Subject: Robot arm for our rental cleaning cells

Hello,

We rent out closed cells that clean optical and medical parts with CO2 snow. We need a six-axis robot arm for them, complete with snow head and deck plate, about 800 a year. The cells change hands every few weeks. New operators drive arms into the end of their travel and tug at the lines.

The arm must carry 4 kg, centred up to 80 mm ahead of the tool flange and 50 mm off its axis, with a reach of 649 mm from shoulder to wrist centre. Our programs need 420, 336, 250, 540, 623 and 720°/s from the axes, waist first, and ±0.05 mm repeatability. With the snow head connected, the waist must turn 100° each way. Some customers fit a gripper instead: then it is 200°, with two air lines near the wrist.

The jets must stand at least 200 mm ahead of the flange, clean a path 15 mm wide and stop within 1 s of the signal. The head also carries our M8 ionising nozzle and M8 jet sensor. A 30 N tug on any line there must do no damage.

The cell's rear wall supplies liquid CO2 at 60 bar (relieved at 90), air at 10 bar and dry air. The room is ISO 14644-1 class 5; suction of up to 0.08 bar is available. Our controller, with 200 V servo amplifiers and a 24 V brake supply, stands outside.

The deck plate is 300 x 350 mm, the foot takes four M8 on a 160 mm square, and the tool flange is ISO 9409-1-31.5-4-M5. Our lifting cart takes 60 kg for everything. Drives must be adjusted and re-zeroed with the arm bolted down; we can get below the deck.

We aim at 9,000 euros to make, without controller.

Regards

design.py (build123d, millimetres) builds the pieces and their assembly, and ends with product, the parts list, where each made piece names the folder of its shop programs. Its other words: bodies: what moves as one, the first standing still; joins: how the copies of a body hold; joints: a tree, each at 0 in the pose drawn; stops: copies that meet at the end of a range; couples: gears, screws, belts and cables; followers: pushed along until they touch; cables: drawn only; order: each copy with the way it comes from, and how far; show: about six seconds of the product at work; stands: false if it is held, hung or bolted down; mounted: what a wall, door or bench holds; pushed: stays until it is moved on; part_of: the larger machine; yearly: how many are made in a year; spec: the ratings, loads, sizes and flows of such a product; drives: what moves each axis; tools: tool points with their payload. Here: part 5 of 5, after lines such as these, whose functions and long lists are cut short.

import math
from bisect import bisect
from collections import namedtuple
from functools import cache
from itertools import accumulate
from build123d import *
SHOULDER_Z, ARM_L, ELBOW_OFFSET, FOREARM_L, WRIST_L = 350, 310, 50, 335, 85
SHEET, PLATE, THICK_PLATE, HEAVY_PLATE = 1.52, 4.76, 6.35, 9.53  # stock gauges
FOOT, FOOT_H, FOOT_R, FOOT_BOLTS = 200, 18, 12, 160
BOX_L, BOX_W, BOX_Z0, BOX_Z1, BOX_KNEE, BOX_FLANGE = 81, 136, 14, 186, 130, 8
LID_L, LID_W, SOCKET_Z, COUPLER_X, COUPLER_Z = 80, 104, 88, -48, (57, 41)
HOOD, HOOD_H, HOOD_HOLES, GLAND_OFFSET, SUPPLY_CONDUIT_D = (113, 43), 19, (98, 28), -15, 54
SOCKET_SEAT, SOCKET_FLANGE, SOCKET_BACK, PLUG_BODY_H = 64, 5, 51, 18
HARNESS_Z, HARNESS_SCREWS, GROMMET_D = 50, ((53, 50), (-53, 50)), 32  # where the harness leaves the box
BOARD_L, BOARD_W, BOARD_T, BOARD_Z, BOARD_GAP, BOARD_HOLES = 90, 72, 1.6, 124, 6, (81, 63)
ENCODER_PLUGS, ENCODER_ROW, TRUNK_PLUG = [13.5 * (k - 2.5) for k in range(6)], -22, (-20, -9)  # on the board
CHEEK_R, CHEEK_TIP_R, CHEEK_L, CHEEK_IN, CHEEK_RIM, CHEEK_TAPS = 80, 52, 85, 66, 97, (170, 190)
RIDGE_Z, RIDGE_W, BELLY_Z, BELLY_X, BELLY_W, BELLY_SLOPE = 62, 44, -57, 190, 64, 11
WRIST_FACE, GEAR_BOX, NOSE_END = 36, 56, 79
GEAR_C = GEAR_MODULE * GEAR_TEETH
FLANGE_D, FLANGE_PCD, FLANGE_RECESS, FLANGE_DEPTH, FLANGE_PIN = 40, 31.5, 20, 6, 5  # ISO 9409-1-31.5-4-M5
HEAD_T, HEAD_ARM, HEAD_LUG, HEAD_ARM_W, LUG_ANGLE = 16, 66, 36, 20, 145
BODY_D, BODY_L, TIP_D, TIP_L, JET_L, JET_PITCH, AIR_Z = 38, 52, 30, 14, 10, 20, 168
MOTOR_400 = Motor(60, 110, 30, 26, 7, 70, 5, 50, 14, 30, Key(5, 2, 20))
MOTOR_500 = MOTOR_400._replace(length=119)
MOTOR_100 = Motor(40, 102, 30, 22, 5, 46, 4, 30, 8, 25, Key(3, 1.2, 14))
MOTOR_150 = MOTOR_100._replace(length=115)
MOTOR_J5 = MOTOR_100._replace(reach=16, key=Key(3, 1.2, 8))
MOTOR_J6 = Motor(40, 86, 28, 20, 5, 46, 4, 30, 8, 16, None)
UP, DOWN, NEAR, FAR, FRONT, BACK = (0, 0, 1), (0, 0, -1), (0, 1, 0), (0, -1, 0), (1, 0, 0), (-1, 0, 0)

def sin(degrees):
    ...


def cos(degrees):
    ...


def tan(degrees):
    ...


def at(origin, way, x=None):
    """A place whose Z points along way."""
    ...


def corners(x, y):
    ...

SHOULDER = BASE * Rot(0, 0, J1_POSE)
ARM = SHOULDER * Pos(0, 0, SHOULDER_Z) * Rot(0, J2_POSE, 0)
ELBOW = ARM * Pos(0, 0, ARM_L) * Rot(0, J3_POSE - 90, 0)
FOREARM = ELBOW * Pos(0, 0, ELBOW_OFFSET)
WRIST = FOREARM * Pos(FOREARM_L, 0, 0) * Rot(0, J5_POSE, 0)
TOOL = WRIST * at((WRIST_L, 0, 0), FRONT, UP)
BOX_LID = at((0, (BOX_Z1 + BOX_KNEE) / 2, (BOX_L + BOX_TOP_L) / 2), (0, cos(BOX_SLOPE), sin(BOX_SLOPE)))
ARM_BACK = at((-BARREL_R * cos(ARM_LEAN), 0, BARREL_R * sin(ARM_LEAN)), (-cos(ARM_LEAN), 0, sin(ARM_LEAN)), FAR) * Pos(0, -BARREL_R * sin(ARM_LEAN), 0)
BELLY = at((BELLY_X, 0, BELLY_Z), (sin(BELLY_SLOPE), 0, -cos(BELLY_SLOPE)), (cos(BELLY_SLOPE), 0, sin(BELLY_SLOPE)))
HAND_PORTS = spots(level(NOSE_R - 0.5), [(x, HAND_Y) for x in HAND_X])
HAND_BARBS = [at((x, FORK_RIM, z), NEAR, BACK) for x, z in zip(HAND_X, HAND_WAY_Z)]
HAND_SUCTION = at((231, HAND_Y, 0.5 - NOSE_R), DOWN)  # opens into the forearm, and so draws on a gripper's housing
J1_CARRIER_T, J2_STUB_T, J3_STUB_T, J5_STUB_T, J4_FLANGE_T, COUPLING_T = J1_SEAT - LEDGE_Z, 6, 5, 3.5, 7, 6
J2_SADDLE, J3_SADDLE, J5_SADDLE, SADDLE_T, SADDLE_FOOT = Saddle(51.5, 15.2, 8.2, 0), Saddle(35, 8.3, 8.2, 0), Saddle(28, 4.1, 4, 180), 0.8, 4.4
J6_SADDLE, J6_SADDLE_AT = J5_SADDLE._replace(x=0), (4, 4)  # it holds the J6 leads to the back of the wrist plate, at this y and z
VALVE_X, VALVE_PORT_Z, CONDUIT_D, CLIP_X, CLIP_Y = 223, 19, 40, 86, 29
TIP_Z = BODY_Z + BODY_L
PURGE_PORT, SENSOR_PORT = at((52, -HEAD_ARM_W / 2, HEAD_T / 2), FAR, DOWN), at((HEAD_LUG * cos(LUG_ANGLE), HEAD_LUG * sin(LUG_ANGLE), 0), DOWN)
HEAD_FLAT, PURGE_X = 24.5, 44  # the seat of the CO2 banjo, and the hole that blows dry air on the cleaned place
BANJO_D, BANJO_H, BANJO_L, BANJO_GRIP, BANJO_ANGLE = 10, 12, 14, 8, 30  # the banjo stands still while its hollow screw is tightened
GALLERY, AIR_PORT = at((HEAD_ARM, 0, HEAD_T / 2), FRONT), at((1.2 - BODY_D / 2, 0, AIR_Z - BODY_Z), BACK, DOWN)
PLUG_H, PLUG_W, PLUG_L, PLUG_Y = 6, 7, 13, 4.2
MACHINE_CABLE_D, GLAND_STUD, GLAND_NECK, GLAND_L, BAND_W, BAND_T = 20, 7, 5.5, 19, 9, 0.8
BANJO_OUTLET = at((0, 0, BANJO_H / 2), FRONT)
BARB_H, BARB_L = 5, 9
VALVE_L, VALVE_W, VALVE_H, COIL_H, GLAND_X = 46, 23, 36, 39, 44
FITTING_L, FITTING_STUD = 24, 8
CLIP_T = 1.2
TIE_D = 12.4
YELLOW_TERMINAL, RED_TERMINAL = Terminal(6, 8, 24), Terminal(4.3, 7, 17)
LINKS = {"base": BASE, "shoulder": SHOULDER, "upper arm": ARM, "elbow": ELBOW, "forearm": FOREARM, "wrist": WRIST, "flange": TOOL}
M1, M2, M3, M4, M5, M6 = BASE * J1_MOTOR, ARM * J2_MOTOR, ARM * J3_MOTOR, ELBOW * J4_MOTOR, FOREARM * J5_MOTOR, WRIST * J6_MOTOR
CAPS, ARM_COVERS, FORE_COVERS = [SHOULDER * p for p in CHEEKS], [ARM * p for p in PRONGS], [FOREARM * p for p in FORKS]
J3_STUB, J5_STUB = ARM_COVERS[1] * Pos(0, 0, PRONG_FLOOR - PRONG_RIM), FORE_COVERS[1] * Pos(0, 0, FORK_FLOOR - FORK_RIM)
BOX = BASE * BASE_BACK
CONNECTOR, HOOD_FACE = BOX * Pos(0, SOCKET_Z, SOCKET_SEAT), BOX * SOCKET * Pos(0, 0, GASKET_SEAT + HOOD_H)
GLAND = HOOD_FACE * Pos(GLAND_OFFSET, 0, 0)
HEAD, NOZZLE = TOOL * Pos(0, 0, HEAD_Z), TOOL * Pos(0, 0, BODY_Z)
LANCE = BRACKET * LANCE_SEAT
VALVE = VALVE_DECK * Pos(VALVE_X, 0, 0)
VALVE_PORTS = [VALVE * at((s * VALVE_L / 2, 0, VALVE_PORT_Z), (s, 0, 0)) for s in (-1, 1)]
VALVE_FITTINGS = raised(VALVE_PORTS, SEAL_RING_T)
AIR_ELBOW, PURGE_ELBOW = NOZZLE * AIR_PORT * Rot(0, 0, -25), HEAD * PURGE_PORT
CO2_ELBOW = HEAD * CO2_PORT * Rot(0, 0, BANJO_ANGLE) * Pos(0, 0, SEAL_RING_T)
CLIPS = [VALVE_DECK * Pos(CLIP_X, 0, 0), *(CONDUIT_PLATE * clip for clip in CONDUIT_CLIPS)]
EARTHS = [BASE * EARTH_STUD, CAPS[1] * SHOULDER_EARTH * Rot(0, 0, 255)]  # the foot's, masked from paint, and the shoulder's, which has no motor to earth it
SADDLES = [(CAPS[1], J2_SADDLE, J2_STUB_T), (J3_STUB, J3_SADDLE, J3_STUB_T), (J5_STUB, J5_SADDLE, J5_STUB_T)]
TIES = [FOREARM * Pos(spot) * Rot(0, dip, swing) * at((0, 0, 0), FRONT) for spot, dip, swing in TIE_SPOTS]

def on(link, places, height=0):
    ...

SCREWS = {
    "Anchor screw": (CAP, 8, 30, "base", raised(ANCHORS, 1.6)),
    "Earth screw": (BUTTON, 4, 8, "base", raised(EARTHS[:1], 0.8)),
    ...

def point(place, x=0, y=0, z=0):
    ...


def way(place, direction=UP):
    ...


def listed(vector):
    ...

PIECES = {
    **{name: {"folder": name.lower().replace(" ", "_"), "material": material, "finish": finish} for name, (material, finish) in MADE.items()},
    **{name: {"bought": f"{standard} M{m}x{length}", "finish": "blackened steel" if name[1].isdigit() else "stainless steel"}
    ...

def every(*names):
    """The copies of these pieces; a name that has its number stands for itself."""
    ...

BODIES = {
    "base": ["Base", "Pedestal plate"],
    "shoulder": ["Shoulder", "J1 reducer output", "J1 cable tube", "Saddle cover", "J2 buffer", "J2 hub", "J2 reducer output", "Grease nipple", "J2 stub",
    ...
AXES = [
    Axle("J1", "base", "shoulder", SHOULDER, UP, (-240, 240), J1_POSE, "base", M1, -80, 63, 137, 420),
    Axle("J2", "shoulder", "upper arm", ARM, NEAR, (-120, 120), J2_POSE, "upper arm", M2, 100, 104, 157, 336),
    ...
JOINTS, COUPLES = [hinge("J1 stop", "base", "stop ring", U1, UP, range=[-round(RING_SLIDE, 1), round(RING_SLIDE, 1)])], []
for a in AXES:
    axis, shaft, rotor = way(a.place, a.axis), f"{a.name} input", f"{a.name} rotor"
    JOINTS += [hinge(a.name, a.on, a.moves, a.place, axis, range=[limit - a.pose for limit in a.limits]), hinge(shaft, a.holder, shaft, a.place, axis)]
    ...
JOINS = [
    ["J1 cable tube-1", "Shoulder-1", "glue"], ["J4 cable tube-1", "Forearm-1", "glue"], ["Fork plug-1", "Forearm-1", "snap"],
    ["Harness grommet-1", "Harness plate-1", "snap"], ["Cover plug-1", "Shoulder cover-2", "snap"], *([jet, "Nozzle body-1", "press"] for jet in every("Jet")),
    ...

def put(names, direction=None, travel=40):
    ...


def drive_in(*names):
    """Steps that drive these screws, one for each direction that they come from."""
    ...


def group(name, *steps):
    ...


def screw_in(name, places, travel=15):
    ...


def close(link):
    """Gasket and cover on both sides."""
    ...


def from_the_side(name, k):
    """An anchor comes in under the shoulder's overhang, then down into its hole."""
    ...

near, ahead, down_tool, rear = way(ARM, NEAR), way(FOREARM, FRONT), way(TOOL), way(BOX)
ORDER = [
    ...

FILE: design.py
    group("box", put("Connector box"), put("Machine connector", -rear, 90), *drive_in("Connector screw"), put(["Media coupler", "Suction coupler"], rear)),
    put("@box", rear), *drive_in("Box screw"),
    put("Box lid", way(BOX * BOX_LID)), *drive_in("Lid screw"),
    put("Bottom plate", DOWN), *drive_in("Bottom screw"),
    group("far cap", put("Shoulder cover-2"), put("Cover plug", -near)), put("Shoulder gasket-2", -near), put("@far cap", -near), put("Conduit spacer", -near),
    put("Conduit plate", -near), *drive_in("Conduit plate screw"), put(["Conduit clip-2", "Conduit clip-3"], -near), *drive_in("Rear clip screw"),
    put("Shoulder gasket-1", near), put("Shoulder cover-1", near), *drive_in("Shoulder cover screw"),
    put("Back plate", way(ARM * ARM_BACK)), *drive_in("Back screw"), *close("Arm"),
    *(put(name, way(ELBOW, (-0.85, 0, 0.53))) for name in ("Elbow seal", "Elbow cover")), *drive_in("Elbow top screw", "Elbow rear screw"),
    put("Belly plate", way(FOREARM * BELLY), 20), *drive_in("Belly screw"), *close("Forearm"),
    put("Pedestal plate", DOWN), *(from_the_side(name, k) for name in ("Anchor washer", "Anchor screw") for k in range(4)), put("Earth terminal", UP, 20),
    *drive_in("Earth screw"), put("Machine plug", rear), *drive_in("Plug screw"), put("Hood gasket", rear),
    group("hood", put("Cable hood"), put(["Conduit gland", "Conduit band"], rear)), put("@hood", rear), *drive_in("Hood screw"),
    *screw_in("Hand air elbow", on(FOREARM, [*HAND_PORTS, HAND_SUCTION]), 20), put("Valve plate", way(FOREARM)), *drive_in("Valve plate screw"),
    group("valve", put(["Valve body", "Valve coil"]), *screw_in("Valve seal", VALVE_PORTS), *screw_in("Valve fitting", VALVE_PORTS)),
    put("@valve", way(FOREARM)), *drive_in("Valve screw"),
    put("Conduit clip-1", way(FOREARM)), *drive_in("Clip screw"),
    put("Tool pin", down_tool, 20), put("Tool disc", down_tool), put("Tool post", down_tool), put("Head collar", down_tool),
    *drive_in("Collar screw"),
    group("nozzle", put("Nozzle body"), put("Nozzle cap", down_tool), put("Jet", down_tool), put("Air seal", -down_tool)),
    group("lance", put(["Lance", "Lance tip"]), put("Lance nut-1", -way(LANCE), 20)),
    group("head", put("Head block"), put("Gallery seal", way(HEAD * GALLERY)), put("Gallery plug", way(HEAD * GALLERY)),
          put("Side pin", down_tool, 15), put("Capillary", down_tool), put("@nozzle", down_tool, 90), *drive_in("Nozzle screw"),
          *(put(name, way(CO2_ELBOW)) for name in ("CO2 seal-1", "CO2 elbow", "CO2 seal-2", "CO2 hollow screw")), put("Purge elbow", way(PURGE_ELBOW), 15),
          put("Lance bracket", -down_tool), *drive_in("Bracket screw"), put("Jet sensor", -down_tool),
          put("@lance", way(LANCE)), put("Lance nut-2", -way(LANCE), 20)),
    put("@head", down_tool, 80), *drive_in("Head screw"), put("Air elbow", way(AIR_ELBOW), 15), {"put": every("Cable tie"), "in_place": "tied"},
]


# ---- Cables and hoses
def corner(body, x, y, z, radius=15, place=None):
    return body, point(place or LINKS[body], x, y, z), radius


def laid_out(corners_, u, v):
    """For each corner of a trunk, the two directions in which its cables lie side by side."""
    out, heading = [], (corners_[1][1] - corners_[0][1]).normalized()
    for k, (_, here, _) in enumerate(corners_):
        onward = (corners_[k + 1][1] - here).normalized() if k + 1 < len(corners_) else heading
        mitre = [w - heading * (w.dot(heading + onward) / heading.dot(heading + onward)) for w in (u, v)]
        out.append(mitre)
        (u, v), heading = [w - onward * w.dot(onward) for w in mitre], onward
    return out


def cable(d, finish, corners_):
    """Straight runs between the corners, with an arc at each; two arcs share a run that is too short for both."""
    runs = [b[1] - a[1] for a, b in zip(corners_, corners_[1:])]
    turns = [(before.normalized(), after.normalized()) for before, after in zip([runs[0], *runs], [*runs, runs[-1]])]
    wanted = [radius * tan(before.get_angle(after) / 2) for (_, _, radius), (before, after) in zip(corners_, turns)]
    shares = [1, *(min(1, (run.length - 0.5) / (a + b + 1e-6)) for run, a, b in zip(runs, wanted, wanted[1:])), 1]
    through = []
    for k, ((body, here, radius), (before, after)) in enumerate(zip(corners_, turns)):
        half, middle, radius = before.get_angle(after) / 2, (before + after).normalized(), radius * min(shares[k:k + 2])
        if half < 4 or not radius:
            through.append([body, listed(here), listed(middle)])
            continue
        reach = radius * tan(half)
        arc = [(here - before * reach, before), (here + (after - before).normalized() * (radius / cos(half) - radius), middle), (here + after * reach, after)]
        through += [[body, listed(p), listed(heading)] for p, heading in (arc if half > 25 else arc[::2])]
    return {"d": d, "finish": finish, "through": through}


def hose(d, finish, points, lead=()):
    """A free curve through the points, leaving the first and entering the last along their Z. Before them it follows the Z of each place in lead."""
    spots_ = [place.position for _, place in points]
    ways = [way(points[0][1]), *((b - a) / (b - a).dot(b - a) + (c - b) / (c - b).dot(c - b) for a, b, c in zip(spots_, spots_[1:], spots_[2:])), -way(points[-1][1])]
    before = [[body, listed(place.position), listed(way(place))] for body, place in lead]
    return {"d": d, "finish": finish, "through": before + [[body, listed(p), listed(w.normalized())] for (body, _), p, w in zip(points, spots_, ways)]}


LAY = 4.2  # pitch of the cables in the harness
# Under the J1 tube the harness hangs in a loop to one side, from which it draws as it twists
DOWN_TRUNK = [corner("base", 0, 0, 105, 0), corner("base", 0, 0, 40), corner("base", -4, 62, 40), corner("base", -56, 52, HARNESS_Z),
              corner("base", -60, 0, HARNESS_Z), corner("base", -88, 0, HARNESS_Z, 0), corner("base", -104, 0, HARNESS_Z, 0)]
J2_LANE, J3_LANE, J5_LANE = (height + s.high / 2 for _, s, height in SADDLES)  # the middle of the harness over each stub

J2_Y = -CHEEK_RIM - J2_LANE
TRUNK = [corner("shoulder", 0, 0, 200, 0), corner("shoulder", 0, 0, 230), corner("shoulder", 7, J2_Y, 245), corner("shoulder", 0, J2_Y, 285, 20),
         corner("shoulder", 0, J2_Y, 312, 20),
         corner("upper arm", 0, J2_Y, 6, 0), corner("upper arm", 0, J2_Y, 36), corner("upper arm", 0, -30, 36), corner("upper arm", -16, -32, 95, 30),
         corner("upper arm", 128, 0, -29, place=ARM_COVERS[1]), corner("upper arm", 128, 0, 3, place=ARM_COVERS[1]),
         corner("upper arm", 62, 0, J3_LANE, 30, J3_STUB), corner("upper arm", 0, 0, J3_LANE, 13, J3_STUB),
         corner("elbow", 0, -50, 0, 0), corner("elbow", 0, -29, 0, 13), corner("elbow", -38, -33, 50, 13), corner("elbow", -38, 0, 50, 13),
         corner("elbow", 20, 0, 50, 0), corner("forearm", 124, 0, 0, 0), corner("forearm", 138, 0, 0, 0), corner("forearm", 156, 0, 0, 20),
         corner("forearm", 184, -20, 28, 20), corner("forearm", 206, -48, 28, 20), corner("forearm", 246, -49, 24, 30),
         corner("forearm", -52, 0, J5_LANE, 30, J5_STUB), corner("forearm", -4, 0, J5_LANE, 13, J5_STUB), corner("forearm", FOREARM_L - 4, -30, 0, 0)]
AT_J2, AT_SADDLE, PAST_J2, IN_ARM, AT_PRONG, PAST_J3, IN_ELBOW, IN_FOREARM, AT_J5, PAST_J5 = 2, 3, 4, 8, 9, 13, 17, 19, 24, 26  # corners of the trunk
BELOW = laid_out(DOWN_TRUNK, way(SHOULDER, FRONT), way(SHOULDER, FAR))
ABOVE = [*(sides for k, end in ((0, AT_SADDLE), (AT_SADDLE, AT_PRONG)) for sides in laid_out(TRUNK[k:], way(SHOULDER, FRONT), way(SHOULDER, FAR))[:end - k]),
         *laid_out(TRUNK[AT_PRONG:], way(J3_STUB, NEAR), way(J3_STUB, FRONT))[:AT_J5 - AT_PRONG], *laid_out(TRUNK[AT_J5:], way(J5_STUB), way(J5_STUB, NEAR))]


def in_trunk(lanes, last):
    """A cable's corners from the base's window to the trunk's corner last. lanes gives its column and row from each corner on."""
    def laid(trunk, sides, lane):
        return [(body, p + (U * lane(k)[0] + V * lane(k)[1]) * LAY, r) for k, ((body, p, r), (U, V)) in enumerate(zip(trunk, sides))]

    below = laid(DOWN_TRUNK, BELOW, lambda k: lanes[0])[::-1]
    return below[:2] if last is None else below + laid(TRUNK, ABOVE, lambda k: lanes[max(n for n in lanes if n <= k)])[:last + 1]


def onward(u, v):
    """The lanes of a cable that passes J2: the bundle is centred again wherever others have left it."""
    return {AT_J2: (u + 1.1, v + 0.5), PAST_J2 + 1: (u, v + 0.5), AT_PRONG: (u - 0.5, v + 0.5), IN_ELBOW: (min(u, 1), v + 0.5)}


def in_box(x, y, depth, radius=13):
    return corner("base", x, y, depth, radius, BOX)


def from_box(x, y, depth, turn, run, radius=15):
    """From a plug in the box to the grommet, turning at the depth turn, and on along run."""
    u, v, _ = (BOX.inverse() * Pos(run[0][1])).position
    return [in_box(x, y, depth), in_box(x, y, turn[0], radius), in_box(u, v, turn[1], radius), *run]


def plug(body, motor, m, side, radius, *lead):
    """The last corners of a motor's cable: lead lists them as (out from the plug, along the motor)."""
    return [corner(body, m.w / 2 + PLUG_H / 2 + out, side * PLUG_Y, 3 + PLUG_L / 2 - m.length + along, radius, motor) for out, along in lead]


def pair(u):
    """The lanes of a power cable and an encoder cable that go on through the upper arm."""
    return [{0: (u + 0.5, v - 0.3), **onward(u, v)} for v in (-1, 0)]


COIL_R, COIL_X, COIL_Z, COIL_QUARTERS = 17, 7, 9, 9  # the slack of the J6 leads in the wrist


def wrist_coil(side, run):
    """From the J5 stub a J6 lead winds two and a half turns about the J5 axis, which open and close as the wrist tilts, and then passes its saddle."""
    (y, _), lane, (x, _, z) = J6_SADDLE_AT, side * LAY / 2, (WRIST.inverse() * Pos(run[-1][1])).position
    first, back = y - COIL_QUARTERS * LAY / 2 + lane, WRIST_FACE - J6_SADDLE.high / 2
    square = [(COIL_X + u, COIL_Z + v) for u, v in corners(COIL_R, -COIL_R)]
    turns = [corner("wrist", square[(k + 2) % 4][0], first + k * LAY / 2, square[(k + 2) % 4][1], COIL_R if k > 1 else 13) for k in range(1, COIL_QUARTERS)]
    return [corner("wrist", x, first, z, 12.5), corner("wrist", -3, first, COIL_Z + COIL_R, 13), *turns, corner("wrist", back, y + lane, COIL_Z + COIL_R, 13),
            corner("wrist", back, y + lane, MOTOR_J6.w / 2 + PLUG_H / 2 - GEAR_C, 13)]


def motor_cables(k, lanes, last, body, motor, m, *lead):
    """Power with brake from the machine connector, and encoder from the battery board."""
    starts = (6 * k - 15, SOCKET_Z, SOCKET_BACK, (35, 35)), (ENCODER_PLUGS[k], BOARD_Z + ENCODER_ROW, 13, (27, 27))
    out = []
    for d, side, finish, start, lane in zip((5 if m.w == MOTOR_400.w else 4, 4), (1, -1), ("#e0701c rubber", "#2f8f4e rubber"), starts, lanes):
        run = from_box(*start, in_trunk(lane, last))
        out.append(cable(d, finish, run + (wrist_coil(-side, run) if body == "wrist" else []) + plug(body, motor, m, side, 3 * d + 0.5, *lead)))
    return out


def hand_air(k, first, *fork):
    """The arm's own air line, from a coupler on the box to its barb in the forearm. This cell leaves both stoppered."""
    run = in_trunk({0: first, **onward(2, k - 1)}, IN_FOREARM)
    run[-1] = ("forearm", run[-1][1] + ahead * 18, 12)
    barb = [corner("forearm", x, 0, BARB_H, 12, FOREARM * HAND_BARBS[k]) for x in (BARB_L + 6, BARB_L)]
    return cable(4, "white plastic", from_box(COUPLER_X, COUPLER_Z[k], BOX_L - 6, (58, 22), run) + [corner("forearm", *p, 12) for p in fork] + barb)


EARTH_LANE = (1.4 - J2_SADDLE.half, J2_STUB_T + 1.4)
FRONT_IN, TAIL_IN, SIDE_IN = (0, PLUG_L / 2), (0, -PLUG_L / 2), (PLUG_H / 2, 0)
HARNESS = [
    *motor_cables(0, [{0: (-0.9, 1.95)}, {0: (1, 1.8)}], None, "base", M1, MOTOR_400, (45, 0), SIDE_IN),
    *motor_cables(1, [{0: (-1.3, 0.85), AT_J2: (-3, 0.2)}, {0: (-0.15, 0.75), AT_J2: (-1.9, 0)}], PAST_J2, "upper arm", M2, MOTOR_500, (-45, -24), (0, -24), TAIL_IN),
    *motor_cables(2, pair(-2), IN_ARM, "upper arm", M3, MOTOR_150, (25, 0), SIDE_IN),
    *motor_cables(3, pair(1), PAST_J3, "elbow", M4, MOTOR_100, (4, 46), FRONT_IN),
    *motor_cables(4, pair(-1), IN_FOREARM, "forearm", M5, MOTOR_J5, (0, 50), FRONT_IN),
    *motor_cables(5, pair(0)[::-1], PAST_J5, "wrist", M6, MOTOR_J6, FRONT_IN),
    cable(5, "#2f8f4e rubber", [in_box(TRUNK_PLUG[0], SOCKET_Z + 9, SOCKET_BACK), in_box(TRUNK_PLUG[0], SOCKET_Z + 9, 41, 16),
                                in_box(TRUNK_PLUG[0], BOARD_Z + TRUNK_PLUG[1], 27, 16), in_box(TRUNK_PLUG[0], BOARD_Z + TRUNK_PLUG[1], 16)]),
    hand_air(0, (0.85, 0.75), (178, 8, 27), (184, 50.5, 35.8), (232, 50.5, 36)),
    hand_air(1, (1.85, 0.75), (178, 8, 22), (182, 52.5, 31), (217, 54, 32), (240, 52.5, 31), (262, 53, 26)),
    # The shoulder's earth lead lies in the corner of the J2 saddle, which keeps the twist of J1 off its crimp
    cable(2.5, "#a8c53a rubber", from_box(22, SOCKET_Z - 8, SOCKET_BACK, (40, 20), in_trunk({0: (0.1, 1.65)}, 1))
          + [corner("shoulder", 109, -13, -18, 8, CAPS[1]), *(corner("shoulder", x, *EARTH_LANE, 8, CAPS[1]) for x in (98, 60)),
             corner("shoulder", -RED_TERMINAL.end - 7, 0, 1.4, 7.5, EARTHS[1]), corner("shoulder", -RED_TERMINAL.end, 0, RED_TERMINAL.d / 2, 0, EARTHS[1])]),
    cable(MACHINE_CABLE_D, "black rubber", [corner("base", GLAND_OFFSET, 0, PLUG_BODY_H, 0, CONNECTOR), corner("base", 0, 0, GLAND_L + 10, 0, GLAND)]),
]


def via(body, x, y, z, direction=UP):
    return body, LINKS[body] * at((x, y, z), direction)


def tied(d, angle):
    """The way of one hose through the three ties, which squeeze it."""
    return [("forearm", tie * Rot(0, 0, angle) * Pos((TIE_D - d) / 2 + 0.1, 0, 0)) for tie in TIES]


def clipped(body, clip, *along):
    return [(body, clip * at((x, 0, CONDUIT_D / 2 + CLIP_T), BACK)) for x in along]


CONDUIT_X, CONDUIT_Z, CO2_TUBE = 132, RIDGE_Z + PLATE + CLIP_T + CONDUIT_D / 2, 3.2
# The upper conduit comes down the cell's rear wall and hangs behind the base in a loop for J1, 800 long up to its first clip
LOOP_X, LOOP_Y, LOOP_Z, LOOP_R, LOOP_TOP = -45, -272, 150, 3 * CONDUIT_D, 460
J1_LOOP = [via("base", LOOP_X, LOOP_Y - LOOP_R, LOOP_TOP, DOWN),
           *(via("base", LOOP_X, LOOP_Y + LOOP_R * sin(a), LOOP_Z - LOOP_R * cos(a), (0, cos(a), sin(a))) for a in (-90, -45, 0)),
           via("shoulder", 0, -159, LOOP_Z)]
DRESS = [
    hose(CONDUIT_D, "black plastic", [*clipped("shoulder", CLIPS[2], 8, -8), *clipped("shoulder", CLIPS[1], 8, -8), via("shoulder", -68, -150, 480),
                                      via("shoulder", -118, -115, 590), via("shoulder", -92, -72, 692), via("shoulder", -5, -30, 760),
                                      via("shoulder", 95, -6, 771), *clipped("forearm", CLIPS[0], -12, CONDUIT_X - CLIP_X)], lead=J1_LOOP),
    hose(SUPPLY_CONDUIT_D, "black plastic", [("base", GLAND * Pos(0, 0, GLAND_NECK)), via("base", -300, 10, 67), via("base", -390, 0, 58),
                                             via("base", -470, -50, 62), via("base", -505, -140, 80, NEAR)]),
    hose(4, "#a8c53a rubber", [("base", EARTHS[0] * at((-YELLOW_TERMINAL.end, 0, YELLOW_TERMINAL.d / 2), BACK)), via("base", -135, 91, 21),
                               via("base", -175, 82, 34), via("base", -202, 60, 56), via("base", -223, 36, 76, (0.5, 0.6, -0.6))]),
    hose(13, "black rubber", [via("forearm", CONDUIT_X, 0, CONDUIT_Z - 8, FRONT), ("forearm", VALVE_FITTINGS[0] * Pos(0, 0, FITTING_L))]),  # the CO2 tube in its sleeve
    hose(5, "#c8c9c6 rubber", [via("forearm", CONDUIT_X, -4, CONDUIT_Z + 13, (1, 0, 0.7)), via("forearm", 172, 0, 152), via("forearm", 215, 0, 184),
                               via("forearm", 252, 0, 183), ("forearm", VALVE * Pos(GLAND_X, 0, VALVE_H + COIL_H + 9))]),
    hose(CO2_TUBE, "black plastic", [("forearm", VALVE_FITTINGS[1] * Pos(0, 0, FITTING_L)), *tied(CO2_TUBE, 30), via("flange", -21, -93, 9), via("flange", -24, -54, 67),
                                     ("flange", CO2_ELBOW * BANJO_OUTLET * Pos(0, 0, BANJO_L))]),
    hose(6, "black rubber", [via("forearm", CONDUIT_X, -12, CONDUIT_Z + 4, (1, -0.2, 0)), via("forearm", 200, -19, 88), via("forearm", 250, -17, 82),
                             via("forearm", 288, 6, 74), *tied(6, 261), via("flange", -32, -92, 16), via("flange", -43, -55, 92),
                             ("flange", AIR_ELBOW * at((19, 0, 31), FRONT))]),
    hose(6, "#d5dadc plastic", [via("forearm", CONDUIT_X, 10, CONDUIT_Z + 9, (1, 0.25, 0.3)), via("forearm", 205, 27, 118), via("forearm", 272, 34, 104),
                                *tied(6, 98), via("flange", -4, -75, 45), ("flange", PURGE_ELBOW * at((20, 0, 10), FRONT))]),
    hose(4, "black rubber", [via("forearm", CONDUIT_X, 13, CONDUIT_Z - 2, (1, 0.2, 0)), via("forearm", 200, 23, 73), via("forearm", 275, 36, 76), *tied(4, 343),
                             via("flange", -28, -88, 17), via("flange", -45, -21, 36), ("flange", HEAD * SENSOR_PORT * Pos(0, 0, 58))]),
    hose(4, "#e2bf4a rubber", [via("forearm", CONDUIT_X, -13, CONDUIT_Z - 4, (1, -0.2, 0)), via("forearm", 200, -24, 73), via("forearm", 272, -17, 73),
                               *tied(4, 180), via("flange", 11, -63, 35), via("flange", 70, -55, 105),
                               ("flange", LANCE * at((0, 0, 22), FRONT) * Pos(0, 0, 5.5))]),
]

HOUSINGS = ["Base", "Connector box", "Shoulder", "Shoulder cover", "Upper arm", "Arm cover", "Elbow", "Elbow cover", "Forearm", "Forearm cover"]

product = {
    "name": "Six-axis cleanroom robot arm with CO2 snow head",
    "yearly": 800,
    "pieces": PIECES,
    "bodies": {body: every(*names, *(name for name, row in SCREWS.items() if row[3] == body)) for body, names in BODIES.items()},
    "joins": JOINS,
    "joints": JOINTS,
    "couples": COUPLES,
    "followers": [{"joint": "J1 stop", "between": ["J1 ring screw-1", "J1 dog screw-1"], "pushed": True}],
    "stops": [{"joint": "J1 stop", "at": end, "between": ["J1 stop ring-1", "J1 stop screw-1"]} for end in JOINTS[0]["range"]],
    "drives": [{"joint": a.name, "by": every(f"{a.name} motor stator", f"{a.name} motor rotor"), "rated": a.rated, "peak": a.peak, "speed": a.speed,
                "brake": True} for a in AXES],
    "tools": [{"on": "Tool flange-1", "at": listed(TOOL.position), "payload_kg": 4}],
    # Supply rails of the arm, from the controller through the lower conduit and the machine connector
    # (of its 56 contacts of 13 A: 36 for power, 16 for signals, 1 for earth):
    #   200 V three-phase from six servo amplifiers, by one orange cable to each motor's power plug: six loose 600 V ETFE wires in a thin sleeve, which twist freely.
    #     J1 2.6 A (9 A peak) and J2 3.2 A (11 A) on 0.5 mm2, 1.45 across; J3 1.2 A (4.5 A) and J4 to J6 0.8 A (2.5 A) on 0.2 mm2, 1.1 across.
    #   24 V 1.8 A from the brake outputs, 0.3 A a brake, on two wires of the same orange cables.
    #   5 V 0.6 A and six serial pairs for the encoders: the green trunk cable to the battery board and its fuse,
    #     and from there one green cable to each encoder plug.
    #   3.6 V 0.3 mA from the lithium cells on the board keeps the encoders' turn counts, on a core of the green cables;
    #     each cell has a diode and a resistor.
    #   Earth: green and yellow leads on the foot (4 mm2) and on the shoulder (1.5 mm2, ETFE), and a wire in each orange cable.
    # The grommet and the saddles grip the harness; it is greased where it twists, and each motor's leads are tied to its case
    # The stop buttons and door switches of the cell act on the controller's two-channel safe torque off, which also drops the brakes and the valve.
    # The amplifiers trip on overload. The arm has no fan.
    # All that the head needs comes from the cell's cabinet through the upper conduit, and stays outside the arm:
    #   24 V 0.5 A for the valve (0.33 A), the ionising lance and the jet sensor, on their own leads.
    #   Air at 10 bar, switched in the cabinet: about 0.25 m3 a minute round each jet (black hose), and dry purge air (pale hose).
    #   Liquid CO2 at 60 bar, in PEEK tube 3.2 x 1.6 for 300 bar, behind the cabinet's filter and its 90 bar relief valve. The valve on the forearm switches it;
    #     the capillaries meter 0.07 kg a minute each, and empty the 2 ml behind the valve in 0.7 s.
    # The conduits are corrugated, and the lines that they hold are drawn only from their ends
    "cables": HARNESS + DRESS,
    "order": ORDER,
    "show": [
        {"move": {"J1": 107, "J2": 8, "J3": -8, "J5": 0}, "seconds": 1.4},
        {"move": {"J1": 97, "J2": 24, "J3": -6, "J5": -18, "J6": -45}, "seconds": 0.8},
        {"move": {"J1": 117, "J4": 25, "J6": 45}, "seconds": 0.8},
        {"move": {"J1": 97, "J2": 32, "J3": -22, "J4": -25, "J5": 25, "J6": -45}, "seconds": 0.9},
        {"move": {"J1": 60, "J2": -8, "J3": -30, "J4": 0, "J5": -100, "J6": 0}, "seconds": 1.2},
        {"move": {"J1": 0, "J2": 0, "J3": 0, "J5": 0}, "seconds": 1.2},
    ],
    "stands": False,
    "part_of": "CO2 snow cleaning cell",
    "mounted": every("Pedestal plate"),  # a piece of the cell's deck, whose frame is left out
    "spec": {
        "grams": 50200,
        "mates": [["Tool flange-1", f"PCD {FLANGE_PCD}"], ["Base-1", f"holes {FOOT_BOLTS}"]],
        # Only the head holds the media, at the most at the relief valve's pressure. 0.08 bar is the most that the suction draws on the housings.
        "loads": [{"in": "Head block-1", "bar": 90}, {"in": "Nozzle body-1", "bar": 10}, *({"in": copy, "bar": 0.08} for copy in every(*HOUSINGS))],
        "flows": [{"of": "air", "bar": 10, "in": listed(point(AIR_ELBOW, 16, 0, 31)),
                   "out": listed(point(TOOL, JET_PITCH / 2, 0, TIP_Z + TIP_L + JET_L - 0.3))},
                  {"of": "carbon dioxide", "bar": 60, "in": listed(point(CO2_ELBOW * BANJO_OUTLET, z=BANJO_L - 3)),
                   "out": listed(point(TOOL, JET_PITCH / 2, 0, TIP_Z + TIP_L + JET_L - 0.3))},
                  {"of": "air", "bar": 10, "in": listed(point(PURGE_ELBOW, 17, 0, 10)), "out": listed(point(HEAD, PURGE_X, 0, HEAD_T - 0.3))}],
    },
}
